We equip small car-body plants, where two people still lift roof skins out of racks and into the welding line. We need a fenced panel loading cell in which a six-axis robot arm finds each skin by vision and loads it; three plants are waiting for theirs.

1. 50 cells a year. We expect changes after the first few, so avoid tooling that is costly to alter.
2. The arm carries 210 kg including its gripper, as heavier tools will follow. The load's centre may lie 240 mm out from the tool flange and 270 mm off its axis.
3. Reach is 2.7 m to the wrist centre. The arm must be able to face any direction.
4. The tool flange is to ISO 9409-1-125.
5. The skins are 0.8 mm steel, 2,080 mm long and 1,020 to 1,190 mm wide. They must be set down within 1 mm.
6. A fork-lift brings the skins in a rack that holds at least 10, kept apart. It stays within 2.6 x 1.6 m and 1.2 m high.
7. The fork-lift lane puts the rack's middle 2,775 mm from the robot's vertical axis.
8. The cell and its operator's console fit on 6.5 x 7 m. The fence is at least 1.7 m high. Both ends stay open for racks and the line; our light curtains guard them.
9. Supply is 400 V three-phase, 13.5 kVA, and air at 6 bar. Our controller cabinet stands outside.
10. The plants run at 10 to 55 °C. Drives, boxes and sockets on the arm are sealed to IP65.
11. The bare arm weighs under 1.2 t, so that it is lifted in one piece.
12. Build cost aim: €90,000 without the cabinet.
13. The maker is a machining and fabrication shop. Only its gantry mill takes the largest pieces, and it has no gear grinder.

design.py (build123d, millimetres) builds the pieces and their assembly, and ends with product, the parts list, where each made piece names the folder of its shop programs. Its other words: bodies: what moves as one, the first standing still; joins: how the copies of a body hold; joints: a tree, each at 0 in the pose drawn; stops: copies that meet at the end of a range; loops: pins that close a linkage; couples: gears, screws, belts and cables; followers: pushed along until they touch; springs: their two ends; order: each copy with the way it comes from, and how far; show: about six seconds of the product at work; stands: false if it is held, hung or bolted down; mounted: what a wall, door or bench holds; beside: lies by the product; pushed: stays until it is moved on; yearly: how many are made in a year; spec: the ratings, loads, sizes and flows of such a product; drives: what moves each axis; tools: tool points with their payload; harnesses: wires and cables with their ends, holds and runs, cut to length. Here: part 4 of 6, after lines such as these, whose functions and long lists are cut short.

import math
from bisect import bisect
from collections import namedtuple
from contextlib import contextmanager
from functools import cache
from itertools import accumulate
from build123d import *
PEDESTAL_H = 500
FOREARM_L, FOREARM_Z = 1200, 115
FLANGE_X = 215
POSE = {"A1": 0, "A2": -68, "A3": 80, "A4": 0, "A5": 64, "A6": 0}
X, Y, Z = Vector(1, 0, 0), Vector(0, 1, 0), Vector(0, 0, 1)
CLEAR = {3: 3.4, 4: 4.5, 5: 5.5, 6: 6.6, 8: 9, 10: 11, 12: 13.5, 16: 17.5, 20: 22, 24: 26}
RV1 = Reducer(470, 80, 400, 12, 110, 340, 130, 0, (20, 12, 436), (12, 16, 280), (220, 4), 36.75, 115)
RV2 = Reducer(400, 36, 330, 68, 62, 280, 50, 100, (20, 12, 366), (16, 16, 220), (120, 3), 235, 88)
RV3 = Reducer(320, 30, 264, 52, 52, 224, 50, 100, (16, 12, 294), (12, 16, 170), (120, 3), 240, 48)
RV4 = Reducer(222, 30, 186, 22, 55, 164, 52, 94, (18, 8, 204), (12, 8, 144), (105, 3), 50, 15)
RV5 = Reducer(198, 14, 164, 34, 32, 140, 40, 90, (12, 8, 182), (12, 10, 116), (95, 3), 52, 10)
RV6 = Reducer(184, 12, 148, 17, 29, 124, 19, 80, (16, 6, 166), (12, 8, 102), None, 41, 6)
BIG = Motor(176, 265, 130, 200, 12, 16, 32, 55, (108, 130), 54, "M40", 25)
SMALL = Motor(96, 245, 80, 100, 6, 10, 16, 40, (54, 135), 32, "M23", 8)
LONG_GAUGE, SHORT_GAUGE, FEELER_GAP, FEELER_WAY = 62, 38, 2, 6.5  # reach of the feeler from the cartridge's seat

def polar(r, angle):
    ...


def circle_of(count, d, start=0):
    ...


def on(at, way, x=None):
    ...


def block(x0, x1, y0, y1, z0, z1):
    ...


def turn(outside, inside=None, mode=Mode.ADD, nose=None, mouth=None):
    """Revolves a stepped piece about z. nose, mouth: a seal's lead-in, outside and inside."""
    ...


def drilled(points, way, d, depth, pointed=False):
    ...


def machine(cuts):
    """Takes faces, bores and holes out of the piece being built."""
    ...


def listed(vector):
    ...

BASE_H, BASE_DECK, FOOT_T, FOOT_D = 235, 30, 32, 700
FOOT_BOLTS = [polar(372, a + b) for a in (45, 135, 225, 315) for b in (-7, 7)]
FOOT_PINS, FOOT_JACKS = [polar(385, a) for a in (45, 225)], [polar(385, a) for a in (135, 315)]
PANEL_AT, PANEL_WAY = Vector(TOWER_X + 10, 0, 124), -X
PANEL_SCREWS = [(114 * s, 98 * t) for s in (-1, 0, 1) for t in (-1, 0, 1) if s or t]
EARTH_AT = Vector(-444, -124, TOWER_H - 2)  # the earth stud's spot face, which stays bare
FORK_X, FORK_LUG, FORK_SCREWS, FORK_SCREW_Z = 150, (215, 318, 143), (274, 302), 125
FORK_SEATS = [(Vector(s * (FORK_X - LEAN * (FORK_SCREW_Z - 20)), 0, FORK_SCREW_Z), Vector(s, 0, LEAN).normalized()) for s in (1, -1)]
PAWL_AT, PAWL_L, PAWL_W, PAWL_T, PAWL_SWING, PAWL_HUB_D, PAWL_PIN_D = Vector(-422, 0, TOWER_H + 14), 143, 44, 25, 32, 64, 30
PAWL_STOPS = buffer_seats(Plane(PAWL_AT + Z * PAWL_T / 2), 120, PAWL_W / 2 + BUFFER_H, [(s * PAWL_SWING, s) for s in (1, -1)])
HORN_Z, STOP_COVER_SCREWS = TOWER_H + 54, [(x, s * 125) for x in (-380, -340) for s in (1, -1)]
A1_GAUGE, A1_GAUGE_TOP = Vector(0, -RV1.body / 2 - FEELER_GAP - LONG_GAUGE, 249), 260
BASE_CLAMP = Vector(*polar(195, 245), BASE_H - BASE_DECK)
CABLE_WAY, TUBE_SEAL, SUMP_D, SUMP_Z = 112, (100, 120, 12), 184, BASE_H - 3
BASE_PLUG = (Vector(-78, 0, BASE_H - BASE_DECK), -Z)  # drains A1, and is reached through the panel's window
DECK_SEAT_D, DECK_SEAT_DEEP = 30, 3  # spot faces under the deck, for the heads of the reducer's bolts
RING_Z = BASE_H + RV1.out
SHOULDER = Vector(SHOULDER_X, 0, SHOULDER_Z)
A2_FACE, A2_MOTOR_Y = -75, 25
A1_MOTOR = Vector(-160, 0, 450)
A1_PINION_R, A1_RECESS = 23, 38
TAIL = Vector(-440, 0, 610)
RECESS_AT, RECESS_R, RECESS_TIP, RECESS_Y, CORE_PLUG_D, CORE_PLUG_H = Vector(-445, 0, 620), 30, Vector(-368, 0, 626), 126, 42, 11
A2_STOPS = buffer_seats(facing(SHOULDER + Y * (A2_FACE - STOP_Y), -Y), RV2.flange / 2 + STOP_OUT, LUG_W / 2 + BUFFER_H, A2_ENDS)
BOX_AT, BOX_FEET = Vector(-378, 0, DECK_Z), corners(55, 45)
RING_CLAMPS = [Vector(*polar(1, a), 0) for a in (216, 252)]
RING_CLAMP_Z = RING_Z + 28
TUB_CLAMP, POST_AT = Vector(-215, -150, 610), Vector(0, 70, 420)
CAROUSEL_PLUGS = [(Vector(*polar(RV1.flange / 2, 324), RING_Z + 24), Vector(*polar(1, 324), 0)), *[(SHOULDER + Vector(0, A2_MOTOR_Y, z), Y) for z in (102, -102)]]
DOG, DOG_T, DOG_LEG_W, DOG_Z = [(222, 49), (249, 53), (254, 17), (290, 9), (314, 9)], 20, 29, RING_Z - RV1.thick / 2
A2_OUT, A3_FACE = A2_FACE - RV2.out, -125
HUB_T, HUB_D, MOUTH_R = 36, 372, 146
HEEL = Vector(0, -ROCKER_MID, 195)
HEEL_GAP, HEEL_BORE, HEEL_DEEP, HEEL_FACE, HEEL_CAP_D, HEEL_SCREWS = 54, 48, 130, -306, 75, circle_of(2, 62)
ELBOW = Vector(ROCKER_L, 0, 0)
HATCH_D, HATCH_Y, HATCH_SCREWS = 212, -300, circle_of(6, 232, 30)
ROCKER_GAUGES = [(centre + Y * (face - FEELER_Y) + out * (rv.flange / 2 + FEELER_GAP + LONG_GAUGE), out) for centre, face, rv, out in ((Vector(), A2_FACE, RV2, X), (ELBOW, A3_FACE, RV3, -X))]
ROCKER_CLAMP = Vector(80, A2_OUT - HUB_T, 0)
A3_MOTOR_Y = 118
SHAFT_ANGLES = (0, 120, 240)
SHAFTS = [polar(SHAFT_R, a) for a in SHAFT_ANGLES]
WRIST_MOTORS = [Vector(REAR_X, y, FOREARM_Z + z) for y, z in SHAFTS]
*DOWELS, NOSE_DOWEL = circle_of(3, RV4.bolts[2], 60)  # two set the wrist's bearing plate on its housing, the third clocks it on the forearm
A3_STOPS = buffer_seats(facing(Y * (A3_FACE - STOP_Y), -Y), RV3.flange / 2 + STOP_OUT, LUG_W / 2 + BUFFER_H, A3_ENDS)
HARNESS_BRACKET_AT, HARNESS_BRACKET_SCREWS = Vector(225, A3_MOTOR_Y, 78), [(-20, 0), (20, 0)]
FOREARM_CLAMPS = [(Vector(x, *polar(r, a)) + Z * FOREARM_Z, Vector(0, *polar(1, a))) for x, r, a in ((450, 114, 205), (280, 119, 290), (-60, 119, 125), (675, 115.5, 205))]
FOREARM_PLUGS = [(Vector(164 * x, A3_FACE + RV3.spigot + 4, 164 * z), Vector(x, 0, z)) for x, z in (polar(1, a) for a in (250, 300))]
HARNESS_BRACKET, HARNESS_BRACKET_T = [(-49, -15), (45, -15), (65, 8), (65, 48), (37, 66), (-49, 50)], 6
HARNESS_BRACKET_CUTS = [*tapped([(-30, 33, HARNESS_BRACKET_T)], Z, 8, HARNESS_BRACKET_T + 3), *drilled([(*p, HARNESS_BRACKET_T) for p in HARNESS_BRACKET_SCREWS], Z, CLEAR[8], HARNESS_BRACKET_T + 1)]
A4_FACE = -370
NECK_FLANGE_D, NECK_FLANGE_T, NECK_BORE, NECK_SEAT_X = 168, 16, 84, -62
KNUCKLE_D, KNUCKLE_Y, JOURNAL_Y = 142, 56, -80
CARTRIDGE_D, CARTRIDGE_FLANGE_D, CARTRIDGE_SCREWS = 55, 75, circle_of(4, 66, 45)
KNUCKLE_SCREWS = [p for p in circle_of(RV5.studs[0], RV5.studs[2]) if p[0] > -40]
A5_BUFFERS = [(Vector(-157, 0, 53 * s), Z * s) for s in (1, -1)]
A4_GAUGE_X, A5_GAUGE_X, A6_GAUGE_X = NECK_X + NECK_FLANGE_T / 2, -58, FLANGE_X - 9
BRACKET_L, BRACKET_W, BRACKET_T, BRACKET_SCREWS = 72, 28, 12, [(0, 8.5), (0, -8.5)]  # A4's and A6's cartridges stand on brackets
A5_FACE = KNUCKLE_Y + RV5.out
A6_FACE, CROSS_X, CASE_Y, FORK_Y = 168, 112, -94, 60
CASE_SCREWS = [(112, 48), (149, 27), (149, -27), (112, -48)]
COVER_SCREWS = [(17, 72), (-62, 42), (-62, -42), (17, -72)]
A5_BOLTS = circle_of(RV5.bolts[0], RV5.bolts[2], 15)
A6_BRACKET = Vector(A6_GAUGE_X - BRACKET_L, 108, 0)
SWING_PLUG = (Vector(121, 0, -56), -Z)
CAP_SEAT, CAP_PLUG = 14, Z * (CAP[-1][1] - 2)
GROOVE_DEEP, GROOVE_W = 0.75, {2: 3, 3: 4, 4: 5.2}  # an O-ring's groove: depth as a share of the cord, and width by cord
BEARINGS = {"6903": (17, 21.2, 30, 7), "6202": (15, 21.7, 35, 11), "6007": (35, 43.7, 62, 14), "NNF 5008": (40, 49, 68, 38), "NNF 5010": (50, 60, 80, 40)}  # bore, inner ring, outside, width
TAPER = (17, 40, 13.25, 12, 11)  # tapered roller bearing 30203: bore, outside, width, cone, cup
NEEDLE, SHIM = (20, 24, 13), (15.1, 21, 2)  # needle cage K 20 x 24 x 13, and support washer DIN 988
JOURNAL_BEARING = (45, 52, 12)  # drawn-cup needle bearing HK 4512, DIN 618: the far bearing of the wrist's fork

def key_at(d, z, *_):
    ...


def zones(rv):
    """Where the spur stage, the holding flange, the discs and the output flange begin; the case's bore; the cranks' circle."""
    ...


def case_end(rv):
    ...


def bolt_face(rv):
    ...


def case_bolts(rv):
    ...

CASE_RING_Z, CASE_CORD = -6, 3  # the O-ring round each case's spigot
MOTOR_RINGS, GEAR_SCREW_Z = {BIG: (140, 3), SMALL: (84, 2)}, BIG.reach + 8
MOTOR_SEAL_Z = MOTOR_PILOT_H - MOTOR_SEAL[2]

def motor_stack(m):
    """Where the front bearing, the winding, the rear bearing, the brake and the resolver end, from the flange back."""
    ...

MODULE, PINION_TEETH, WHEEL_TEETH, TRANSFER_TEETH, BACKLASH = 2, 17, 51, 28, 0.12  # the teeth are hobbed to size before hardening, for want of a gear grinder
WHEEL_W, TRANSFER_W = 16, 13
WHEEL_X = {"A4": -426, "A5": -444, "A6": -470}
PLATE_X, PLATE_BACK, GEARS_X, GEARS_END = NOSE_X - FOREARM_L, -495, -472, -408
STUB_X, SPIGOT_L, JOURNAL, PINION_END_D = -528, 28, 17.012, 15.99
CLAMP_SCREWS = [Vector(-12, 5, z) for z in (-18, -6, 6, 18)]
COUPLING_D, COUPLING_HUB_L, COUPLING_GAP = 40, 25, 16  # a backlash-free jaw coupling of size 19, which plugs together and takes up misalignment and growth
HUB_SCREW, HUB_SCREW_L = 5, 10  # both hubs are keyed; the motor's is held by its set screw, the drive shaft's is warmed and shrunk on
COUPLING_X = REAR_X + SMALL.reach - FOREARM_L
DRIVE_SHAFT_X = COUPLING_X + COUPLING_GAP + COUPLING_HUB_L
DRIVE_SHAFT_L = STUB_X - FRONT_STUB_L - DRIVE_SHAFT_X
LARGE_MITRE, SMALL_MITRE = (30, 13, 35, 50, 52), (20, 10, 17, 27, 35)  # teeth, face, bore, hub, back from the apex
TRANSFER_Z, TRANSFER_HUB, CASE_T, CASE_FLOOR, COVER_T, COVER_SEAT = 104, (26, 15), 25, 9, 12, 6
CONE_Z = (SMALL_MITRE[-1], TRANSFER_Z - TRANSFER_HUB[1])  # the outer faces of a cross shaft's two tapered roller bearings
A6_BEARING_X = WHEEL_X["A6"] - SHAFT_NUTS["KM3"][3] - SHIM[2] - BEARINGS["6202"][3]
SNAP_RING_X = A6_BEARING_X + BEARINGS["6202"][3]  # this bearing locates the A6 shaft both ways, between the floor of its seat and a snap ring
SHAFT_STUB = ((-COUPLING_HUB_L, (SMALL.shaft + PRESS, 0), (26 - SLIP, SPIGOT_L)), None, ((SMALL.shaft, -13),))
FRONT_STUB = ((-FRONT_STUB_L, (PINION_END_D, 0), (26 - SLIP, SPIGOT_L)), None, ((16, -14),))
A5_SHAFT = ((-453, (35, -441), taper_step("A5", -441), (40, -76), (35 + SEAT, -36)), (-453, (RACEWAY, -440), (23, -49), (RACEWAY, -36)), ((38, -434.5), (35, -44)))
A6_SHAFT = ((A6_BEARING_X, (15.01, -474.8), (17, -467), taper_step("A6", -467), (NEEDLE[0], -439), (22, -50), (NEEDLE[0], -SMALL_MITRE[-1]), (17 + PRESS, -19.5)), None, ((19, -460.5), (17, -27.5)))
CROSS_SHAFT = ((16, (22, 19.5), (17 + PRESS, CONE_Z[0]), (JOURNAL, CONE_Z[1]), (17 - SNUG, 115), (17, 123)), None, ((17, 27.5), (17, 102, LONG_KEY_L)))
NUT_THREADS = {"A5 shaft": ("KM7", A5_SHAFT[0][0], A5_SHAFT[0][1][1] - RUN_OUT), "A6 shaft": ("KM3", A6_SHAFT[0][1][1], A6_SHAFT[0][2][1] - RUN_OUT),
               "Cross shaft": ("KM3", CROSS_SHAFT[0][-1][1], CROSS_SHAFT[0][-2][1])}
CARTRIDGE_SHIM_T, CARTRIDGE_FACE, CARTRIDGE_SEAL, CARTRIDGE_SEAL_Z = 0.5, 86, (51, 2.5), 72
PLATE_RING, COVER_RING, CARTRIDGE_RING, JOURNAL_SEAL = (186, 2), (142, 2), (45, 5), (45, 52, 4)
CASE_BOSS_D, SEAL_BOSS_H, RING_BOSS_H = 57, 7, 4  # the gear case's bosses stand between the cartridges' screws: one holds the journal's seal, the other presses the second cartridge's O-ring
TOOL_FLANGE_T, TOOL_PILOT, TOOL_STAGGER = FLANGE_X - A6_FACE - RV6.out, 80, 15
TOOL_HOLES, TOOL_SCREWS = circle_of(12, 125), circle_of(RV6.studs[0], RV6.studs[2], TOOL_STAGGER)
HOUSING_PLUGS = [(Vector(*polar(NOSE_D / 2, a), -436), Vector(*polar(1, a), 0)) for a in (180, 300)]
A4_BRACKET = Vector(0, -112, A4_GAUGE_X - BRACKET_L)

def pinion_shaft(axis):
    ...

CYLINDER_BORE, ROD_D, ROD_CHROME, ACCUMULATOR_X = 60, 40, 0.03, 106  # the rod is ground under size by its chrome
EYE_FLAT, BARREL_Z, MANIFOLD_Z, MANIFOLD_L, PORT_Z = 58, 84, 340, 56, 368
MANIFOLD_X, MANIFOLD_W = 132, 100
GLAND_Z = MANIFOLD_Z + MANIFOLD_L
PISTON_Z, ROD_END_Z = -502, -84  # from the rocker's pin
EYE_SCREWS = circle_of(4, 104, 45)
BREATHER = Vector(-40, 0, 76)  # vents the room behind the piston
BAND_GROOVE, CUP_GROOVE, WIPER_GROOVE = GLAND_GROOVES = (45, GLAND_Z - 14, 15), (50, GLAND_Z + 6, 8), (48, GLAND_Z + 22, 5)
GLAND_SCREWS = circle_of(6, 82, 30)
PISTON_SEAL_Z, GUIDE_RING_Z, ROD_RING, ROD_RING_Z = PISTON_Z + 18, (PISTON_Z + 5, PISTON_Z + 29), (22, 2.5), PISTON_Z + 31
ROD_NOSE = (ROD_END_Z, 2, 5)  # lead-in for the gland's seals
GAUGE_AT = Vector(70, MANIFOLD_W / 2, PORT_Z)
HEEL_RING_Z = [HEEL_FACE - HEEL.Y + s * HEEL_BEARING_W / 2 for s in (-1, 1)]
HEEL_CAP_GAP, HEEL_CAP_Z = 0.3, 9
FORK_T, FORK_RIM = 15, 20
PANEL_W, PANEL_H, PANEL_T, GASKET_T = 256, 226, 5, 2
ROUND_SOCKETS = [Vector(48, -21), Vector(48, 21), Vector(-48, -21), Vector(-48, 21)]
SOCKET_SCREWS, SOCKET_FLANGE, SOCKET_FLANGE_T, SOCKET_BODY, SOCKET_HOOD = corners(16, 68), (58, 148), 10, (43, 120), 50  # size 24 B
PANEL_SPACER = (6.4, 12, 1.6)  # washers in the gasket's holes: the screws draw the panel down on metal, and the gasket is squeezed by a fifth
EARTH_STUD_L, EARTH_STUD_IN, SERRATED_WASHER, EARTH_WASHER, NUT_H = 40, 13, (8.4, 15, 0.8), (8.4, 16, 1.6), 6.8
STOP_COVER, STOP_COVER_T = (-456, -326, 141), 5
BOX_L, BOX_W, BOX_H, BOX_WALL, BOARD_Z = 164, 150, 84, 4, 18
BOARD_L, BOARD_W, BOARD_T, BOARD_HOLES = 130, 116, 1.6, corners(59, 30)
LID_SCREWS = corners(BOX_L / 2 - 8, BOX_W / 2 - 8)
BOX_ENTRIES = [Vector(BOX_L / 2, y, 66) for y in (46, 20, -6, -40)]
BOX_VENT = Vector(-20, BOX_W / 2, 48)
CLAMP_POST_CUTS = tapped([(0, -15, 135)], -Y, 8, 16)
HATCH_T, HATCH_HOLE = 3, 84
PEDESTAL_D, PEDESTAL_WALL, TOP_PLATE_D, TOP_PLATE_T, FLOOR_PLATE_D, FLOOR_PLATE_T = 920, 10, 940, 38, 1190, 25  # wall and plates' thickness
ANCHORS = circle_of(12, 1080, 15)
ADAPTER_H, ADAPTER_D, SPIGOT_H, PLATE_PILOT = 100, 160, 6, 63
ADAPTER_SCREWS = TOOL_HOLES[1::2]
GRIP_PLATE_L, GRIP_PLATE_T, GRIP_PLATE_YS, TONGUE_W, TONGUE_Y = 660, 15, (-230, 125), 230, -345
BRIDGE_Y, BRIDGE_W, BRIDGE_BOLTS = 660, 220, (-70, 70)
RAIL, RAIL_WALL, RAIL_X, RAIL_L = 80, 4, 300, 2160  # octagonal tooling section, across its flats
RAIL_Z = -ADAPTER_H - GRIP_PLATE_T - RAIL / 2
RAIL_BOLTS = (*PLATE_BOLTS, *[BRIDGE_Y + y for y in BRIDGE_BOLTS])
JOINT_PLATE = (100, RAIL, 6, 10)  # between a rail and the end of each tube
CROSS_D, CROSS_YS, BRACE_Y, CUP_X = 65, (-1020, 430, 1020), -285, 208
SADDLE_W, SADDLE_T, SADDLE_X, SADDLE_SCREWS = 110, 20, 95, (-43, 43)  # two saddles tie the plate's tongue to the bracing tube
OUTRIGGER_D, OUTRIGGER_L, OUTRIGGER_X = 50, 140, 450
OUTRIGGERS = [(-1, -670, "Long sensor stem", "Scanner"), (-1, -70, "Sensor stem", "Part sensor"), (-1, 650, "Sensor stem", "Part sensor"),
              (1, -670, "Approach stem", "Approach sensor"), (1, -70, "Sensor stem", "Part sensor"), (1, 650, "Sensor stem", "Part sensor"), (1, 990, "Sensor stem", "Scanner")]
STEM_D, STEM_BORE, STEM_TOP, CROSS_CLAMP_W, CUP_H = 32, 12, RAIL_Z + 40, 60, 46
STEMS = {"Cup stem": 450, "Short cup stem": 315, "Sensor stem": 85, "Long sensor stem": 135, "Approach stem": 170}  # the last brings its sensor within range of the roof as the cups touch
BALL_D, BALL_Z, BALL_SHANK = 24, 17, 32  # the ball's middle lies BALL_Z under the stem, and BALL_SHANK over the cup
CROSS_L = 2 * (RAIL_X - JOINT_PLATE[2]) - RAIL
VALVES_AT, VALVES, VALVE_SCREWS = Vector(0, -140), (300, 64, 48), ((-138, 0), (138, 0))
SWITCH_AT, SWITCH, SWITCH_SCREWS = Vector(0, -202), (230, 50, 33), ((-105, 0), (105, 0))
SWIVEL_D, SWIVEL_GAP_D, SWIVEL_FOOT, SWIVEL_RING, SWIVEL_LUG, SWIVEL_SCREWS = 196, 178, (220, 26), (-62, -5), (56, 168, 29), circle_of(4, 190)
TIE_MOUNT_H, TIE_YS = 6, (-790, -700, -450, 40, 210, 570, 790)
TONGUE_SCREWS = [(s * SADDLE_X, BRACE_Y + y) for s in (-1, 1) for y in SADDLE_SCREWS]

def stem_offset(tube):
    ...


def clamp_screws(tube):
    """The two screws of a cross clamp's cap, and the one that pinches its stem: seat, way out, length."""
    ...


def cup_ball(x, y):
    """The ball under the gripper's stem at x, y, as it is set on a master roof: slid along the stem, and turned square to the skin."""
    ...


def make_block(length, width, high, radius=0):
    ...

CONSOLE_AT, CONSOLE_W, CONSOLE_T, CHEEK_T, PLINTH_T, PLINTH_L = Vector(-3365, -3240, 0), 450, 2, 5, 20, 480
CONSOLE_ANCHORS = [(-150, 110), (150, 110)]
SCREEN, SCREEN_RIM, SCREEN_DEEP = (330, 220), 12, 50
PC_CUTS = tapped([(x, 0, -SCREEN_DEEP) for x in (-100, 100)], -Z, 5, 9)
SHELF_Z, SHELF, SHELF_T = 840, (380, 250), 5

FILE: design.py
@cache
def make_stop_button_contacts():
    with BuildPart() as contacts:
        turn((-15, (29, -CHEEK_T)), (-15, (22, -CHEEK_T)))
        with BuildSketch(Plane.XY.offset(-14)):
            RectangleRounded(30, 38, 2)
        extrude(amount=-33)
    return contacts.part


@cache
def make_console_plinth():
    with BuildPart() as plinth:
        add(make_block(CONSOLE_W + 30, PLINTH_L + 10, PLINTH_T, 20))
        with Locations(*CONSOLE_ANCHORS):
            Hole(CLEAR[20] / 2)
    return plinth.part


def make_console_shelf():
    return make_block(*SHELF, SHELF_T, 3)


@cache
def make_panel_pc():
    with BuildPart() as pc:
        add(make_block(*SCREEN, 6, 6))
        with BuildSketch():
            RectangleRounded(*[s - 2 * SCREEN_RIM for s in SCREEN], 3)
        extrude(amount=-SCREEN_DEEP)
        with BuildSketch(Plane.XY.offset(6)):
            with Locations((100, -48)), GridLocations(26, 26, 3, 3):
                RectangleRounded(20, 20, 3)
        extrude(amount=2)
        with BuildSketch(Plane.XY.offset(6)):
            with Locations((-52, 0)):
                Rectangle(196, 150)
            with Locations((104, 48)):
                Rectangle(86, 70)
        extrude(amount=-1.5, mode=Mode.SUBTRACT)
        machine(PC_CUTS)
    return pc.part


@cache
def make_panel_pc_frame():
    with BuildPart() as frame:
        with BuildSketch():
            RectangleRounded(*SCREEN, 6)
            RectangleRounded(*[s - 2 * SCREEN_RIM for s in SCREEN], 3, mode=Mode.SUBTRACT)
        extrude(amount=-8)
        half, back = SCREEN[0] / 2 - SCREEN_RIM, CONSOLE_T - SCREEN_DEEP
        add(block(-half - 3, half + 3, -20, 20, back - 3, -8) - block(-half, half, -20, 20, back, -8))
        machine(drilled([c.at + Z * CONSOLE_T for c in PC_CUTS], Z, CLEAR[5], 4))
    return frame.part


@cache
def make_keyboard():
    with BuildPart() as keyboard:
        add(make_block(SHELF[0] - 10, SHELF[1] - 10, 24, 6))
        with BuildSketch(Plane.XY.offset(24)):
            with Locations((0, 25)), GridLocations(25, 25, 14, 5):
                Rectangle(19, 19)
            with Locations((0, -78)):
                Rectangle(90, 55)
        extrude(amount=2)
    return keyboard.part


# ---------------------------------------------------------------- Putting it together
AT, BODIES, JOINS, STEPS = {}, {"frame": []}, [], [[]]
FLIP = Rot(180, 0, 0)


def point(frame, at=(0, 0, 0)):
    return listed((frame * Pos(at)).position)


def toward(frame, way=Z):
    return listed((frame * Pos(way)).position - frame.position)


def put(name, body, *places):
    """Places copies of a piece on a body, and gives their names."""
    first = len(AT.setdefault(name, [])) + 1
    AT[name] += places
    copies = [f"{name}-{first + k}" for k in range(len(places))]
    BODIES.setdefault(body, []).extend(copies)
    return copies


def step(copies, way=None, travel=0):
    STEPS[-1].append({"put": copies, "from": way, "travel": travel} if STEPS[-1] else {"put": copies})

def ring_of(name, body, frame, points, z, travel):
    """Bolts round a neck: each comes in from the side, then along its axis."""
    for p in points:
        STEPS[-1].append({"put": put(name, body, frame * Pos(*p, z)), "path": [toward(frame, Z * travel), toward(frame, Vector(p).normalized() * 250)]})


def fit(name, body, *places, way=Z, travel=60, **joined):
    """Places copies and fits each from the side way of its own frame; joined: the kind of join, and to what."""
    copies, sides = put(name, body, *places), {}
    for copy, at in zip(copies, places):
        sides.setdefault(tuple(toward(at, way)), []).append(copy)
        JOINS.extend([copy, other, how] for how, others in joined.items() for other in others)
    for side, some in sides.items():
        step(some, list(side), travel)
    return copies


def screws(d, length, body, frame, points, z=0, way=Z):
    return fit(f"Screw M{d}x{length}", body, *[frame * on((*p, z), way) for p in points], travel=length + 5)


def begin_group():
    STEPS.append([])


def fit_group(name, way, travel):
    steps = STEPS.pop()
    first = not any("put" in s for s in STEPS[-1])
    STEPS[-1] += [{"group": name, "steps": steps}, {"put": ["@" + name]} | ({} if first else {"from": way, "travel": travel})]


@contextmanager
def built_aside(name, way, travel):
    begin_group()
    yield
    fit_group(name, way, travel)


def o_ring(size, body, frame, z, way=Z, travel=80):
    fit("Seal ring {:g}x{:g}".format(*size), body, frame * Pos(0, 0, z), way=way, travel=travel)


def face_ring(size, body, frame, z):
    """An O-ring on the floor of its groove in the face at z, drawn before it is squeezed."""
    o_ring(size, body, frame, z + (0.5 - GROOVE_DEEP) * size[1])


def reducer(axis, rv, case_body, case, carrier_body, carrier, *input_gear):
    """The parts of a reducer, and the seals toward the two links that it joins."""
    (_, hold, discs, front), _, cranks = zones(rv)
    step([*put(f"{axis} reducer case", case_body, case), *put(f"{axis} main bearing", case_body, case * Pos(0, 0, hold), case * Pos(0, 0, front)),
          *put(f"{axis} lip seal", case_body, case * Pos(0, 0, case_end(rv)) * FLIP), *put(f"{axis} reducer carrier", carrier_body, carrier),
          *put(f"{axis} cycloid disc", carrier_body, carrier * Pos(0, 0, discs + 0.3), carrier * Pos(0, 0, front - 0.3) * FLIP),
          *put(f"{axis} eccentric", carrier_body, *[carrier * Pos(*p) for p in circle_of(3, cranks)]), *input_gear])
    o_ring((rv.body - 5, CASE_CORD), case_body, case, CASE_RING_Z, -Z)
    if rv.ring:
        face_ring(rv.ring, carrier_body, carrier, rv.out)


SOCKETS = {}


def motor(axis, body, at, swivels, turned=0):
    """The parts of a servo motor. swivels: how its power and resolver sockets are turned from the shaft's way."""
    m, size = (BIG, "Main") if axis < "A4" else (SMALL, "Wrist")
    front, winding, bearing, brake, resolver = motor_stack(m)
    sockets = [at * on((m.side / 2, s * m.sockets / 2, (winding + brake) / 2 - 3), X, (0, *polar(1, a)[::-1])) for s, a in zip((1, -1), swivels)]
    SOCKETS[axis] = [(*put(f"{size} motor {'power ' * (kind == 'M40')}socket", body, place), kind, place) for kind, place in zip((m.power, "M23"), sockets)]
    return [*put(f"{size} motor housing", body, at), *put(f"{size} motor stator", body, at), *put(f"{size} motor rotor", f"{axis} rotor", at * Rot(0, 0, turned)),
            *put(f"{size} motor bearing", body, at * Pos(0, 0, front), at * Pos(0, 0, bearing)), *put(f"{size} motor brake", body, at * Pos(0, 0, brake)),
            *put(f"{size} motor resolver", body, at * Pos(0, 0, resolver + 3)), *[copy for copy, *_ in SOCKETS[axis]]]


def main_motor(axis, body, at, swivels, screw=35):
    with built_aside(f"{axis} motor", toward(at, -Z), 320):
        step(motor(axis, body, at, swivels) + put("Main motor seal", body, at * Pos(0, 0, MOTOR_SEAL_Z)))
        face_ring(MOTOR_RINGS[BIG], body, at, 0)
        fit(f"{axis} input gear", f"{axis} rotor", at)
        fit("Gear screw with thread lock", f"{axis} rotor", at * Pos(0, 0, GEAR_SCREW_Z), travel=INPUT_GEARS[axis][1])
    screws(12, screw, body, at, circle_of(4, BIG.circle, 45), -BIG.lug, -Z)


def bearing(size, outer_body, inner_body, at, way=Z, travel=40, housing=(), shaft=()):
    rings = put(f"{size} outer ring", outer_body, at) + put(f"{size} inner ring", inner_body, at)
    JOINS.extend([ring, other, "press"] for ring, others in zip(rings, (housing, shaft)) for other in others)
    step(rings, toward(at, way), travel)


def keys(body, frame, seats):
    return fit("Key", body, *[frame * key_at(*key) for key in seats], way=X, travel=10)


F0 = Pos(0, 0, PEDESTAL_H) * Rot(0, 0, 180)
F1 = F0 * Rot(0, 0, POSE["A1"])
F2 = F1 * Pos(SHOULDER) * Rot(0, POSE["A2"], 0)
F3 = F2 * Pos(ELBOW) * Rot(0, POSE["A3"], 0)
WRIST = F3 * on((FOREARM_L, 0, FOREARM_Z), X)
F4 = F3 * Pos(FOREARM_L, 0, FOREARM_Z) * Rot(POSE["A4"], 0, 0)
F5 = F4 * Rot(0, POSE["A5"], 0)
F6 = F5 * Rot(POSE["A6"], 0, 0)
GRIPPER = F6 * on((FLANGE_X, 0, 0), -X, -Z)
R1, R2, R3 = on((0, 0, RING_Z), -Z), on((0, A2_FACE, 0), -Y), on((0, A3_FACE, 0), -Y)
R4, R5, R6 = on((A4_FACE, 0, 0), X), on((0, A5_FACE, 0), -Y), on((A6_FACE, 0, 0), X, -Z)
MOTORS = {"A1": F1 * on(A1_MOTOR, -Z, Y), "A2": F1 * on(SHOULDER + Y * A2_MOTOR_Y, -Y, -X), "A3": F3 * on(Y * A3_MOTOR_Y, -Y),
          **{axis: F3 * on(p, X, side) for axis, p, side in zip(WHEEL_X, WRIST_MOTORS, (-Z, -Y, -Y))}}
INPUT_GEARS = {"A1": (2 * A1_PINION_R, 92), "A2": (48, 75), "A3": (48, 216)}

# Pedestal
floor_plate = fit("Floor plate", "frame", Pos())
pedestal = fit("Pedestal tube", "frame", Pos(0, 0, FLOOR_PLATE_T), weld=floor_plate)
fit("Top plate", "frame", F0 * Pos(0, 0, -TOP_PLATE_T), weld=pedestal)
MOUNTED = floor_plate + fit("Pedestal anchor", "frame", *[Pos(*p, FLOOR_PLATE_T) for p in ANCHORS])
for name, p in zip(("Foot pin", "Foot diamond pin"), FOOT_PINS):
    fit(name, "frame", F0 * on((*p, -25), Z, p), press=["Top plate-1"])

# A1. The arm is built and wired on a trestle, where the base is open from below, and is then lifted onto the pedestal
begin_group()
carousel = fit("Carousel", "carousel", F1)
fit("Core plug", "carousel", F1 * on(RECESS_AT + Y * RECESS_Y, Y), press=carousel)
fit("Cable tube", "carousel", F1, way=-Z, press=carousel)
with built_aside("A1 reducer", [0, 0, -1], 200):
    reducer("A1", RV1, "carousel", F1 * R1, "frame", F0 * R1, *put("A1 centre gear", "A1 centre gear", F1 * R1))
first_bolt, *other_bolts, last_bolt = case_bolts(RV1)
screws(12, 60, "carousel", F1 * R1, other_bolts, bolt_face(RV1))
fit("Stop dog", "carousel", F1 * Pos(0, 0, DOG_Z - DOG_T), way=-Z)
screws(12, 80, "carousel", F1 * R1, [first_bolt, last_bolt], bolt_face(RV1) + DOG_T)
PAWL = F0 * Pos(PAWL_AT)
with built_aside("base", [0, 0, -1], 100):
    base = fit("Base", "frame", F0)
    fit("Tube seal", "frame", F0 * Pos(0, 0, SUMP_Z - TUBE_SEAL[2]), press=base)
    fit("Oil plug", "frame", F0 * on(*BASE_PLUG), travel=20)
    pawl_buffers = fit("Stop buffer", "frame", *[F0 * on(*place) for place in PAWL_STOPS], travel=20)
    fit("Stop pawl", "pawl", PAWL * Pos(0, 0, 0.2))
    fit("Pawl pin", "frame", PAWL, travel=90, press=base)
    fit("Stop cover", "frame", F0 * Pos(0, 0, HORN_Z))
    screws(6, 16, "frame", F0, STOP_COVER_SCREWS, HORN_Z + STOP_COVER_T)
screws(16, 55, "frame", F0, circle_of(RV1.studs[0], RV1.studs[2]), BASE_H - BASE_DECK + DECK_SEAT_DEEP, -Z)
BASE_HOLD = F0 * on(BASE_CLAMP, -Z, Z.cross(BASE_CLAMP))
fit("Base clamp", "frame", BASE_HOLD, travel=20)
for at, way in FORK_SEATS:
    for side in (1, -1):
        plate = F0 * on(at + way * FORK_T / 2, way * side * round(way.X), Y * side)
        fit("Fork frame", "frame", plate, way=Z * side * round(way.X), travel=20)
        screws(10, 30, "frame", F0 * on(at, way), [(side * y, 0) for y in FORK_SCREWS], FORK_T)
fit("Clamp post", "carousel", F1 * Pos(POST_AT), travel=30)
TUBE_HOLD, TUB_HOLD = F1 * on(POST_AT + CLAMP_POST_CUTS[0].at, -Y, Z), F1 * on(TUB_CLAMP, Y, (-2, 0, -1))
RING_HOLDS = [F1 * on(way * RV1.flange / 2 + Z * RING_CLAMP_Z, way, Z.cross(way)) for way in RING_CLAMPS]
fit("Tube clamp", "carousel", TUBE_HOLD, travel=15)
fit("Harness clamp", "carousel", TUB_HOLD, travel=20)
fit("Hose clamp", "carousel", *RING_HOLDS, travel=20)
main_motor("A1", "carousel", MOTORS["A1"], (40, 40))
BOX = F1 * Pos(BOX_AT)
fit("Resolver box", "carousel", BOX)
screws(6, 16, "carousel", BOX, BOX_FEET, BOX_WALL)
fit("Resolver board", "carousel", BOX * Pos(0, 0, BOARD_Z), travel=90)
fit("Box vent", "carousel", BOX * on(BOX_VENT, Y), travel=15)
screws(3, 8, "carousel", BOX, BOARD_HOLES, BOARD_Z + BOARD_T)
BOX_GLANDS = [BOX * on(p, X) for p in BOX_ENTRIES]
box_glands = fit("Cable gland", "carousel", *BOX_GLANDS[:3], travel=15) + fit("Bundle gland", "carousel", BOX_GLANDS[3], travel=15)

# A2
with built_aside("A2 reducer", toward(F2, -Y), 100):
    reducer("A2", RV2, "carousel", F1 * Pos(SHOULDER) * R2, "rocker", F2 * R2)
screws(12, 55, "carousel", F1 * Pos(SHOULDER) * R2, case_bolts(RV2), RV2.thick)
fit("Stop buffer", "carousel", *[F1 * on(*place) for place in A2_STOPS], travel=20)
fit("Rocker", "rocker", F2, way=-Y)
screws(16, 60, "rocker", F2 * R2, circle_of(RV2.studs[0], RV2.studs[2]), RV2.out + HUB_T)
ROCKER_HOLD = F2 * on(ROCKER_CLAMP, -Y)
fit("Rocker clamp", "rocker", ROCKER_HOLD)
main_motor("A2", "carousel", MOTORS["A2"], (0, 0), 30)

# Counterbalance: oil on the piston's rod side, at 165 bar with the rocker upright and 215 bar at rest at full stretch, where it takes 6100 of A2's 11100 N m.
# The stroke pushes 0.34 litre into 1.64 of nitrogen; made in a second, it gives 252 bar at 20 C and 296 bar at 55 C
TAIL_AT = Vector(TAIL.X, HEEL.Y, TAIL.Z)
PULL = (F1.inverse() * F2 * Pos(HEEL)).position - TAIL_AT
CYLINDER, EYE_AT = F1 * on(TAIL_AT, PULL, Z), F1 * on(TAIL_AT, -Y, PULL)
ROD_AT = CYLINDER * Pos(0, 0, PULL.length)
BELLOWS_Z = GLAND_Z + 16
BELLOWS_L = round(PULL.length + ROD_END_Z - ROD_NOSE[2] - BELLOWS_Z)
HEEL_AT, ROD_EYE_AT = F2 * on((0, HEEL_FACE, HEEL.Z), -Y), F1 * on(TAIL_AT + PULL, -Y, PULL)
fit("Tail pin", "carousel", EYE_AT, travel=80, press=carousel)
fit("Heel bush", "rocker", HEEL_AT, travel=150)
with built_aside("counterbalance", toward(F1, -Y), 60):
    eye = fit("Cylinder eye", "cylinder", EYE_AT)
    barrel = fit("Barrel", "cylinder", CYLINDER, weld=fit("Cylinder end", "cylinder", CYLINDER, weld=eye))
    fit("Manifold", "cylinder", CYLINDER, weld=barrel)
    with built_aside("piston", toward(CYLINDER), 300):
        fit("Piston rod", "piston", ROD_AT)
        o_ring(ROD_RING, "piston", ROD_AT, ROD_RING_Z, -Z)
        fit("Piston", "piston", ROD_AT, way=-Z)  # with thread lock
        fit("Piston seal", "piston", ROD_AT * Pos(0, 0, PISTON_SEAL_Z), way=-Z)
        STEPS[-1].append({"put": put("Guide band", "piston", *[ROD_AT * Pos(0, 0, z) for z in GUIDE_RING_Z]), "in_place": "wound"})
    with built_aside("gland", toward(CYLINDER), 220):
        gland = fit("Cylinder gland", "cylinder", CYLINDER)
        fit("Gland seal", "cylinder", CYLINDER * Pos(0, 0, GLAND_Z - 10), way=-Z)
        fit("Rod seal", "cylinder", CYLINDER * Pos(0, 0, sum(CUP_GROOVE[1:])) * FLIP)
        fit("Rod wiper", "cylinder", CYLINDER * Pos(0, 0, WIPER_GROOVE[1]))
        STEPS[-1].append({"put": put("Rod guide band", "cylinder", CYLINDER * Pos(0, 0, BAND_GROOVE[1])), "in_place": "wound"})
    screws(8, 30, "cylinder", CYLINDER, GLAND_SCREWS, GLAND_Z + 16)
    fit("Bellows", "cylinder", CYLINDER * Pos(0, 0, BELLOWS_Z), travel=200, press=gland)  # a band clamp holds it
    with built_aside("rod eye", toward(CYLINDER), 60):  # with thread lock
        bearing("NNF 5008", "piston", "rocker", HEEL_AT * Pos(0, 0, HEEL_RING_Z[0]), housing=fit("Rod eye", "piston", ROD_EYE_AT))
    fit("Filling valve", "cylinder", CYLINDER * on((MANIFOLD_X, 0, PORT_Z), X))
    fit("Rupture disc", "cylinder", CYLINDER * on((-MANIFOLD_X, 0, PORT_Z), -X))
    fit("Breather", "cylinder", CYLINDER * on(BREATHER, -X))
    fit("Pressure gauge", "cylinder", CYLINDER * on(GAUGE_AT, Y))
    bearing("NNF 5010", "cylinder", "carousel", EYE_AT * Pos(0, 0, -20), travel=70, housing=eye)
STEPS[-1][-1]["turn"] = {"at": point(CYLINDER), "axis": toward(F1, -Y), "angle": 18}
fit("Accumulator", "cylinder", *[CYLINDER * Pos(s * ACCUMULATOR_X, 0, MANIFOLD_Z) * FLIP for s in (1, -1)], travel=20)
fit("Pin washer", "carousel", EYE_AT * Pos(0, 0, 20))
fit("Pin screw with thread lock", "carousel", EYE_AT * Pos(0, 0, 26), travel=30)
fit("Eye spacer", "cylinder", EYE_AT)
fit("Eye lid", "cylinder", EYE_AT * Pos(0, 0, 43))
screws(6, 12, "cylinder", EYE_AT, EYE_SCREWS, 46)
fit("Heel pin", "rocker", HEEL_AT, travel=150)
fit("Heel screw with thread lock", "rocker", *[HEEL_AT * Pos(*p, HEEL_CAP_Z) for p in HEEL_SCREWS], travel=25)

# A3
with built_aside("elbow", toward(F3, Y), 80):
    fit("Forearm", "forearm", F3)
    with built_aside("A3 reducer", toward(F3, -Y), 80):
        reducer("A3", RV3, "forearm", F3 * R3, "rocker", F2 * Pos(ELBOW) * R3)
    screws(12, 55, "forearm", F3 * R3, case_bolts(RV3), RV3.thick)
    fit("Stop buffer", "forearm", *[F3 * on(*place) for place in A3_STOPS], travel=20)
screws(16, 60, "rocker", F2 * Pos(ELBOW) * R3, circle_of(RV3.studs[0], RV3.studs[2]), RV3.out + HUB_T)
HATCH = F2 * on(ELBOW + Y * HATCH_Y, -Y)
fit("Hatch cover", "rocker", HATCH)
screws(6, 12, "rocker", HATCH, HATCH_SCREWS, HATCH_T)
fit("Hatch grommet", "rocker", HATCH * Pos(0, 0, HATCH_T))
main_motor("A3", "forearm", MOTORS["A3"], (0, 0))

# Wrist: each shaft is turned so that its teeth stand in their mate's gaps
TURNED = {"A4": 0, "A5": 0, "A6": 180 / SMALL_MITRE[0] - POSE["A5"]}
SHAFT = {axis: WRIST * Rot(0, 0, turned) for axis, turned in TURNED.items()}
PINION_TURN = {axis: a - TURNED[axis] * WHEEL_TEETH / PINION_TEETH for axis, a in zip(WHEEL_X, SHAFT_ANGLES)}
PINION = {axis: WRIST * Pos(*p) * Rot(0, 0, PINION_TURN[axis]) for axis, p in zip(WHEEL_X, SHAFTS)}
A5_IN, A6_IN = F4 * R5 * Rot(0, 0, 180 / LARGE_MITRE[0]), F5 * R6 * Rot(0, 0, 180 / SMALL_MITRE[0])
CROSS = {"first cross shaft": F5 * on((0, 0, 0), -Y), "second cross shaft": F5 * on((CROSS_X, 0, 0), -Y)}
IDLER, CASE = F5 * on((CROSS_X / 2, 0, 0), -Y), F5 * on((0, CASE_Y, 0), -Y)
TOOL_FLANGE_AT = F6 * R6 * Pos(0, 0, RV6.out)
fit("Housing diamond pin", "forearm", WRIST * on((*NOSE_DOWEL, PLATE_X - 13), Z, NOSE_DOWEL), press=["Forearm-1"])
with built_aside("wrist", toward(WRIST), 950):
    wrist_body = fit("Wrist body", "wrist", F4)
    with built_aside("centre shafts", toward(WRIST, -Z), 320):
        a5_shaft = fit("A5 shaft", "A5 shaft", SHAFT["A5"])
        bush = fit("Neck bush", "wrist", WRIST)
        bearing("6007", "wrist", "A5 shaft", WRIST * Pos(0, 0, NECK_SEAT_X - BEARINGS["6007"][3]), housing=bush, shaft=a5_shaft)
        fit("Large spacer", "A5 shaft", WRIST * Pos(0, 0, NECK_SEAT_X))
        keys("A5 shaft", SHAFT["A5"], A5_SHAFT[2][1:])
        fit("Large mitre gear", "A5 shaft", SHAFT["A5"] * FLIP, way=-Z, press=a5_shaft)
        fit("Needle bearing", "A5 shaft", WRIST * Pos(0, 0, A5_SHAFT[0][0] + NEEDLE[2]) * FLIP)
        with built_aside("A6 shaft", toward(WRIST), 460):
            a6_shaft = fit("A6 shaft", "A6 shaft", SHAFT["A6"])
            fit("Needle bearing", "A5 shaft", WRIST * Pos(0, 0, A5_SHAFT[0][-1][1] - NEEDLE[2]))
            keys("A6 shaft", SHAFT["A6"], A6_SHAFT[2][1:])
            fit("Small mitre gear", "A6 shaft", SHAFT["A6"] * FLIP, way=-Z, press=a6_shaft)
    JOINS.append([*bush, *wrist_body, "press"])
    fit("Swing housing", "swing", F5, travel=260)
    for k, ((name, at), body, seat_at) in enumerate(zip(CROSS.items(), ("wrist", "swing"), (F4 * on((0, 0, 0), -Y), CROSS["second cross shaft"])), 1):
        with built_aside(name, toward(at), 100):
            shaft, cartridge = fit("Cross shaft", name, at), [f"Bearing cartridge-{k}"]
            keys(name, at, CROSS_SHAFT[2][:1])
            fit("Small mitre gear", name, at, travel=110, press=shaft)
            with built_aside(f"cartridge {k}", toward(at), 100):
                fit("Bearing cartridge", body, seat_at)
                bearing("30203", body, name, at * Pos(0, 0, CONE_Z[0]), -Z, 40, cartridge, shaft)
                fit("Cartridge shim", body, seat_at * Pos(0, 0, -JOURNAL_Y), way=-Z)
                o_ring(CARTRIDGE_SEAL, body, at, CARTRIDGE_SEAL_Z, -Z)
            fit("Small spacer", name, at * Pos(0, 0, CONE_Z[0] + TAPER[3]), travel=90)
            bearing("30203", body, name, at * Pos(0, 0, CONE_Z[1]) * FLIP, -Z, 60, cartridge, shaft)
            STEPS[-1].append({"put": put("Long key", name, at * key_at(*CROSS_SHAFT[2][1])), "path": [toward(at, X * 5), toward(at, Z * 40)]})
        screws(4, 12, body, seat_at, CARTRIDGE_SCREWS, CARTRIDGE_FACE)
    with built_aside("A5 reducer", toward(F4, Y), 100):
        reducer("A5", RV5, "swing", F5 * R5, "wrist", F4 * R5, *put("A5 input shaft", "A5 input", A5_IN))
        fit("Large mitre gear", "A5 input", A5_IN * Pos(0, 0, A5_FACE) * FLIP, way=-Z, press=["A5 input shaft-1"])
    fit("Wrist cap", "swing", F5 * R5 * FLIP)
    screws(8, 40, "swing", F5 * R5 * FLIP, A5_BOLTS, CAP_SEAT)
    screws(10, 110, "wrist", F4 * on((0, 16 - KNUCKLE_Y, 0), -Y), KNUCKLE_SCREWS)
    o_ring(CARTRIDGE_RING, "swing", CROSS["second cross shaft"], CARTRIDGE_FACE + CARTRIDGE_RING[1] / 2)
    gear_case = fit("Gear case", "swing", CASE)
    fit("Journal seal", "swing", CASE * Pos(0, 0, -SEAL_BOSS_H), press=gear_case)
    fit("Journal bearing", "swing", CASE * Pos(0, 0, CASE_FLOOR - JOURNAL_BEARING[2]), press=gear_case)
    fit("Idler pin", "swing", IDLER, press=gear_case)
    for name, at in CROSS.items():
        fit("Transfer gear", name, at * Pos(0, 0, TRANSFER_Z))
        fit("Shaft nut KM3", name, at * Pos(0, 0, TRANSFER_Z + TRANSFER_W))
    fit("Thrust washer", "swing", IDLER * Pos(0, 0, CASE_FLOOR - CASE_Y))
    fit("Idler gear", "idler", IDLER * Pos(0, 0, TRANSFER_Z + 0.2) * Rot(0, 0, 180 / TRANSFER_TEETH))
    fit("Needle bearing", "idler", IDLER * Pos(0, 0, TRANSFER_Z + 0.5))
    fit("Thrust washer", "swing", IDLER * Pos(0, 0, CASE_T - CASE_Y - 1))
    fit("Cover seal", "swing", CASE * Pos(0, 0, CASE_T + (0.5 - GROOVE_DEEP) * COVER_RING[1]))
    fit("Wrist cover", "swing", CASE * Pos(0, 0, CASE_T))
    screws(8, 45, "swing", CASE, CASE_SCREWS[::3], CASE_T + COVER_SEAT)
    screws(8, 20, "swing", CASE, COVER_SCREWS, CASE_T + COVER_SEAT)
    with built_aside("A6 reducer", toward(F5, X), 60):
        reducer("A6", RV6, "swing", F5 * R6, "flange", F6 * R6 * Rot(0, 0, TOOL_STAGGER), *put("A6 input shaft", "A6 input", A6_IN))
        fit("Small mitre gear", "A6 input", A6_IN * Pos(0, 0, CROSS_X - A6_FACE), way=-Z, press=["A6 input shaft-1"])
        fit("Sealing cap", "flange", F6 * R6 * Pos(0, 0, RV6.out - 4), press=["A6 reducer carrier-1"])
    screws(6, 25, "swing", F5 * R6, case_bolts(RV6), RV6.thick)
    with built_aside("tool flange", toward(TOOL_FLANGE_AT), 60):
        fit("Tool pin", "flange", GRIPPER * Pos(*TOOL_HOLES[0], 12) * FLIP, press=fit("Tool flange", "flange", TOOL_FLANGE_AT))
    screws(8, 20, "flange", TOOL_FLANGE_AT, TOOL_SCREWS, 9)
    with built_aside("A4 reducer", toward(WRIST, -Z), 180):
        reducer("A4", RV4, "forearm", WRIST * Pos(0, 0, A4_FACE), "wrist", F4 * R4, *put("A4 input shaft", "A4 input", SHAFT["A4"]))
        input_housing = fit("Input housing", "forearm", WRIST, way=-Z, travel=120)
        fit("A4 wheel", "A4 input", SHAFT["A4"] * Pos(0, 0, WHEEL_X["A4"]), way=-Z, travel=90, press=["A4 input shaft-1"])
    ring_of("Screw M8x30", "wrist", F4 * R4, circle_of(RV4.studs[0], RV4.studs[2]), RV4.out + NECK_FLANGE_T, 40)
    pinions = {}
    for axis, shaft in zip(WHEEL_X, (None, A5_SHAFT, A6_SHAFT)):
        if shaft:
            body, at = f"{axis} shaft", SHAFT[axis]
            STEPS[-1].append({"put": put("Key", body, at * key_at(*shaft[2][0])), "path": [toward(at, X * 5), toward(at, -Z * 70)]})
            fit(f"{axis} wheel", body, at * Pos(0, 0, WHEEL_X[axis]), way=-Z, travel=90)
            fit(f"Shaft nut {NUT_THREADS[body][0]}", body, at * Pos(0, 0, WHEEL_X[axis]) * FLIP)
        fit("Wave washer", "forearm", PINION[axis] * Pos(0, 0, GEARS_END + 7), way=-Z, travel=80)
        # Both bearings are pressed on at the bench, by their inner rings; their outer rings slide into housing and plate
        with built_aside(f"{axis} pinion", toward(WRIST, -Z), 80):
            pinions[axis] = fit(f"{axis} pinion shaft", f"{axis} pinion", PINION[axis])
            for z, way in ((GEARS_END, Z), (GEARS_X - 7, -Z)):
                bearing("6903", "forearm", f"{axis} pinion", PINION[axis] * Pos(0, 0, z), way, 60, shaft=pinions[axis])
    fit("Support washer", "A6 shaft", WRIST * Pos(0, 0, A6_BEARING_X + BEARINGS["6202"][3]), way=-Z)
    for name, p in zip(("Housing pin", "Housing diamond pin"), DOWELS):
        fit(name, "forearm", WRIST * on((*p, GEARS_X + 13), -Z, Vector(DOWELS[0]) - DOWELS[1]), press=input_housing)
    with built_aside("bearing plate", toward(WRIST, -Z), 70):
        plate = fit("Bearing plate", "forearm", WRIST)
        face_ring(PLATE_RING, "forearm", WRIST, GEARS_X)
        bearing("6202", "forearm", "A6 shaft", WRIST * Pos(0, 0, A6_BEARING_X), housing=plate, shaft=a6_shaft)
        fit("Snap ring", "forearm", WRIST * Pos(0, 0, SNAP_RING_X), travel=20)
    for axis, at in PINION.items():
        fit("Pinion seal", "forearm", at * Pos(0, 0, PLATE_BACK + 2), way=-Z, press=plate)
        keys(f"{axis} pinion", at, pinion_shaft(axis)[2])
        rear, joint = at * Pos(0, 0, DRIVE_SHAFT_X), at * Pos(0, 0, STUB_X)
        front = rear * Pos(0, 0, DRIVE_SHAFT_L) * FLIP
        coupling = fit("Clamp coupling", f"{axis} pinion", joint, way=-Z, clamp=pinions[axis])
        with built_aside(f"{axis} drive shaft", toward(at, -Z), 40):
            shaft = fit("Drive shaft", f"{axis} pinion", rear)
            fit("Shaft stub", f"{axis} pinion", rear * Rot(0, 0, 180), way=-Z, weld=shaft)
            fit("Front stub", f"{axis} pinion", front, way=-Z, weld=shaft, clamp=coupling)
            keys(f"{axis} pinion", rear * Rot(0, 0, 180), SHAFT_STUB[2])
            keys(f"{axis} pinion", front, FRONT_STUB[2])
        fit("Screw M5x16", f"{axis} pinion", *[joint * on(p, Y) for p in CLAMP_SCREWS], travel=22)
ring_of("Screw M8x160", "forearm", WRIST, case_bolts(RV4), A4_FACE + RV4.thick, 170)
for k, (axis, turned) in enumerate(zip(WHEEL_X, (90, 180, 180)), 1):
    at = PINION[axis] * Pos(0, 0, COUPLING_X)
    fit("Coupling hub", f"{axis} pinion", at * Pos(0, 0, COUPLING_GAP) * Rot(0, 180, 0), travel=100, press=[f"Shaft stub-{k}"])
    fit("Coupling spider", f"{axis} pinion", at, way=-Z, travel=80)
    with built_aside(f"{axis} motor", toward(WRIST, -Z), 280):
        step(motor(axis, "forearm", MOTORS[axis], (0, 0), PINION_TURN[axis] + turned))
        face_ring(MOTOR_RINGS[SMALL], "forearm", MOTORS[axis], 0)
        fit("Coupling hub", f"{axis} rotor", at)
        fit("Hub screw", f"{axis} rotor", at * on((-SMALL.shaft / 2 - HUB_SCREW_L, 0, -COUPLING_HUB_L / 2), -X), travel=15)
    screws(6, 20, "forearm", MOTORS[axis], circle_of(4, SMALL.circle, 45), -SMALL.lug, -Z)
fit("Wrist buffer", "wrist", *[F4 * on(*place) for place in A5_BUFFERS], travel=15)
ON_BOSSES = F3 * on(HARNESS_BRACKET_AT, Y)
BRACKET_HOLD = ON_BOSSES * Pos(HARNESS_BRACKET_CUTS[0].at) * Rot(0, 0, 225)
fit("Harness bracket", "forearm", ON_BOSSES)
screws(8, 20, "forearm", ON_BOSSES, HARNESS_BRACKET_SCREWS, HARNESS_BRACKET_T)
fit("Bracket clamp", "forearm", BRACKET_HOLD, travel=20)
FOREARM_HOLDS = [F3 * on(*place, along) for place, along in zip(FOREARM_CLAMPS, (-X, (-1, 1, 0), -X, X))]
for name, at in zip(("Harness clamp", "Branch clamp", "Small branch clamp", "Nose clamp"), FOREARM_HOLDS):
    fit(name, "forearm", at, travel=20)
for body, frame, plugs in (("carousel", F1, CAROUSEL_PLUGS), ("forearm", F3, FOREARM_PLUGS), ("forearm", WRIST, HOUSING_PLUGS), ("swing", F5, [SWING_PLUG]), ("swing", F5 * R5 * FLIP, [(CAP_PLUG, Z)])):
    fit("Oil plug", body, *[frame * on(*place) for place in plugs], travel=20)

# The harness comes with its sockets potted on. It is drawn in through the base's window, motor plugs first; its sockets then go into the panel from behind, and the panel is shut
PANEL = F0 * on(PANEL_AT + PANEL_WAY * PANEL_SPACER[2], PANEL_WAY)
X30, X31, X71, X72, AIR = [PANEL * Pos(p + Z * PANEL_T) for p in (Vector(), *ROUND_SOCKETS)]
with built_aside("connector panel", toward(PANEL), 60):
    fit("Connector panel", "frame", PANEL)
    fit("Network socket", "frame", X72)
    fit("Air inlet", "frame", AIR)
    fit("Locknut", "frame", *[at * Pos(0, 0, -PANEL_T) * FLIP for at in (X72, AIR)])
    fit("Panel gasket", "frame", PANEL * Pos(0, 0, -GASKET_T), way=-Z)
    fit("Panel spacer", "frame", *[PANEL * Pos(*p) * FLIP for p in PANEL_SCREWS])
    fit("Power socket", "frame", X30, way=-Z)
    screws(4, 12, "frame", X30, SOCKET_SCREWS)
    fit("Data socket", "frame", X31, X71, way=-Z)
    fit("Socket nut", "frame", X31, X71)
screws(6, 16, "frame", PANEL, PANEL_SCREWS, PANEL_T)
# The earth stud is locked to the bare casting by a nut of its own; the lead's lug lies on that nut, under a washer and a second one
EARTH = F0 * Pos(EARTH_AT + Z * (SERRATED_WASHER[2] + NUT_H))
fit("Earth stud", "frame", F0 * Pos(EARTH_AT + Z * (EARTH_STUD_L - EARTH_STUD_IN)))
fit("Serrated washer", "frame", F0 * Pos(EARTH_AT))
fit("Earth nut", "frame", EARTH * Pos(0, 0, -NUT_H))
fit("Earth washer", "frame", EARTH)
fit("Nut M8", "frame", EARTH * Pos(0, 0, EARTH_WASHER[2]))
fit("Resolver box lid", "carousel", BOX * Pos(0, 0, BOX_H))
screws(4, 20, "carousel", BOX, LID_SCREWS, BOX_H + 11)

# Mastering: each notch's true angle is measured once, and kept in the resolver board's memory
for body, at in (("frame", F0 * on(A1_GAUGE, -Y)), *[("rocker", F2 * on(*place)) for place in ROCKER_GAUGES], ("swing", CASE * Pos(A5_GAUGE_X, 0, CASE_T))):
    fit("Long gauge cartridge", body, at, travel=LONG_GAUGE + 2)
for body, at in (("forearm", WRIST * on(A4_BRACKET, -Y, Z)), ("swing", F5 * on(A6_BRACKET, Y))):
    fit("Gauge bracket", body, at)
    screws(5, 20, body, at, BRACKET_SCREWS, BRACKET_T)
    fit("Short gauge cartridge", body, at * Pos(BRACKET_L, 0, BRACKET_T))
fit_group("arm", [0, 0, 1], 100)
ring_of("Foot bolt", "frame", F0, FOOT_BOLTS, FOOT_T - 2, 90)
fit("Power plug", "frame", X30 * Pos(0, 0, 26))
fit("Data plug", "frame", X31 * Pos(0, 0, 12), X71 * Pos(0, 0, 12))

# Gripper
GRIP_PLATE = GRIPPER * Pos(0, 0, -ADAPTER_H - GRIP_PLATE_T)
CUPS, SENSORS, TIES = [], [], []


def clamped_stem(kind, stem, at, tube, d, high=STEM_TOP):
    """A stem in a split cross clamp on one of the frame's tubes. Gives the place of its top."""
    clamp = fit(f"{kind} clamp", "flange", at, way=Y, clamp=[tube])
    fit(f"{kind} clamp cap", "flange", at, way=-Y)
    top = at * Pos(0, stem_offset(d), high - RAIL_Z)
    fit(stem, "flange", top, way=-Z, travel=100, clamp=clamp)
    for seat_at, way, length in clamp_screws(d):
        screws(6, length, "flange", at * on(seat_at, way), [(0, 0)])
    return top


with built_aside("gripper", toward(GRIPPER, -Z), 40):
    rails, tubes, end_plates = fit("Gripper rail", "flange", GRIPPER * on((-RAIL_X, -RAIL_L / 2, RAIL_Z), Y, Z)), {}, []
    for y in (*CROSS_YS, BRACE_Y):
        at = GRIPPER * on((-CROSS_L / 2, y, RAIL_Z), X)
        tubes[y] = fit("Cross tube", "flange", at, weld=fit("Joint plate", "flange", at * Pos(0, 0, -JOINT_PLATE[2]), weld=rails))
        if y == BRACE_Y:
            fit("Tube saddle", "flange", *[at * Pos(0, 0, CROSS_L / 2 + s * SADDLE_X) for s in (-1, 1)], travel=CROSS_L, weld=tubes[y])
        end_plates += fit("Joint plate", "flange", at * Pos(0, 0, CROSS_L), weld=tubes[y])
    rails += fit("Gripper rail", "flange", GRIPPER * on((RAIL_X, -RAIL_L / 2, RAIL_Z), Y, Z), way=Y, weld=end_plates)
    for rail, side in zip(rails, (-1, 1)):
        fit("Rail sleeve", "flange", *[GRIPPER * Pos(side * RAIL_X, y, RAIL_Z - RAIL / 2) for y in RAIL_BOLTS], travel=RAIL + 10, weld=[rail])
    outriggers = []
    for side, y, *_ in OUTRIGGERS:
        at = GRIPPER * on((side * (RAIL_X + RAIL / 2), y, RAIL_Z), X * side)
        outriggers += fit("Outrigger", "flange", at * Pos(0, 0, JOINT_PLATE[2]), weld=fit("Joint plate", "flange", at, weld=[rails[side > 0]]))
    for rail, side in zip(rails, (-1, 1)):
        fit("Rail cap", "flange", *[GRIPPER * on((side * RAIL_X, s * RAIL_L / 2, RAIL_Z), Y * s) for s in (-1, 1)], press=[rail])
    for (side, y, stem, sensor), outrigger, at in zip(OUTRIGGERS, outriggers, AT["Outrigger"]):
        fit("Outrigger cap", "flange", at * Pos(0, 0, OUTRIGGER_L), travel=20, press=[outrigger])
        top = clamped_stem("Sensor", stem, GRIPPER * Pos(side * OUTRIGGER_X, y, RAIL_Z) * Rot(0, 0, 180), outrigger, OUTRIGGER_D)
        SENSORS.append((*fit(sensor, "flange", top * Pos(0, 0, -STEMS[stem]) * FLIP), top * Pos(0, 0, -STEMS[stem])))
        fit("Stem plug", "flange", top, travel=20)
    for y in CROSS_YS:
        side = -1 if y > 0 else 1  # the clamps point inward
        for x, stem in ((-CUP_X, "Cup stem"), (CUP_X, "Short cup stem")):
            ball = cup_ball(x, y + side * stem_offset(CROSS_D))
            CUPS.append(clamped_stem("Cup", stem, GRIPPER * on((x, y, RAIL_Z), Z, X * side), *tubes[y], CROSS_D, ball.position.Z + BALL_Z + STEMS[stem]))
            step(put("Cup joint", "flange", CUPS[-1] * Pos(0, 0, -STEMS[stem])) + put("Cup joint ball", "flange", GRIPPER * ball), toward(GRIPPER, -Z), 20)
    fit("Suction cup", "flange", *[at * Pos(0, 0, -BALL_SHANK) for at in AT["Cup joint ball"]], way=-Z)
    fit("Hose fitting", "flange", *CUPS)
    fit("Gripper plate", "flange", GRIP_PLATE)
    fit("Bridge plate", "flange", GRIP_PLATE * Pos(0, BRIDGE_Y))
    screws(8, 30, "flange", GRIP_PLATE, TONGUE_SCREWS, GRIP_PLATE_T)
    bolts = [(s * RAIL_X, y) for s in (-1, 1) for y in RAIL_BOLTS]
    screws(8, 110, "flange", GRIP_PLATE, bolts, GRIP_PLATE_T)
    fit("Nut M8", "flange", *[GRIP_PLATE * Pos(*p, -RAIL) * FLIP for p in bolts])
    VALVE_BLOCK = GRIP_PLATE * Pos(VALVES_AT - Z * VALVES[2])
    fit("Valve block", "flange", VALVE_BLOCK, way=-Z)
    screws(6, 60, "flange", VALVE_BLOCK, VALVE_SCREWS, 0, -Z)
    NET_SWITCH = GRIP_PLATE * Pos(SWITCH_AT - Z * SWITCH[2])
    fit("Ethernet switch", "flange", NET_SWITCH, way=-Z)
    screws(6, 45, "flange", NET_SWITCH, SWITCH_SCREWS, 0, -Z)
    for rail, side in zip(rails, (-1, 1)):
        places = [GRIPPER * on((side * (RAIL_X - RAIL / 2), y, RAIL_Z), -X * side, Z) for y in TIE_YS]
        TIES.append(list(zip(fit("Tie mount", "flange", *places, travel=20, glue=[rail]), places)))
    with built_aside("adapter", toward(GRIPPER), 30):
        fit("Plate pin", "flange", GRIPPER * Pos(*TOOL_HOLES[0], 12 - ADAPTER_H) * FLIP, press=fit("Gripper adapter", "flange", GRIPPER))
    step(put("Swivel rotor", "flange", GRIPPER) + put("Swivel ring", "swing", GRIPPER), toward(GRIPPER), 70)
    screws(6, 25, "flange", GRIP_PLATE, SWIVEL_SCREWS, 0, -Z)
screws(10, 130, "flange", GRIP_PLATE, ADAPTER_SCREWS, 0, -Z)
TORQUE_FORK = CASE * Pos(0, 0, CASE_T + COVER_T)
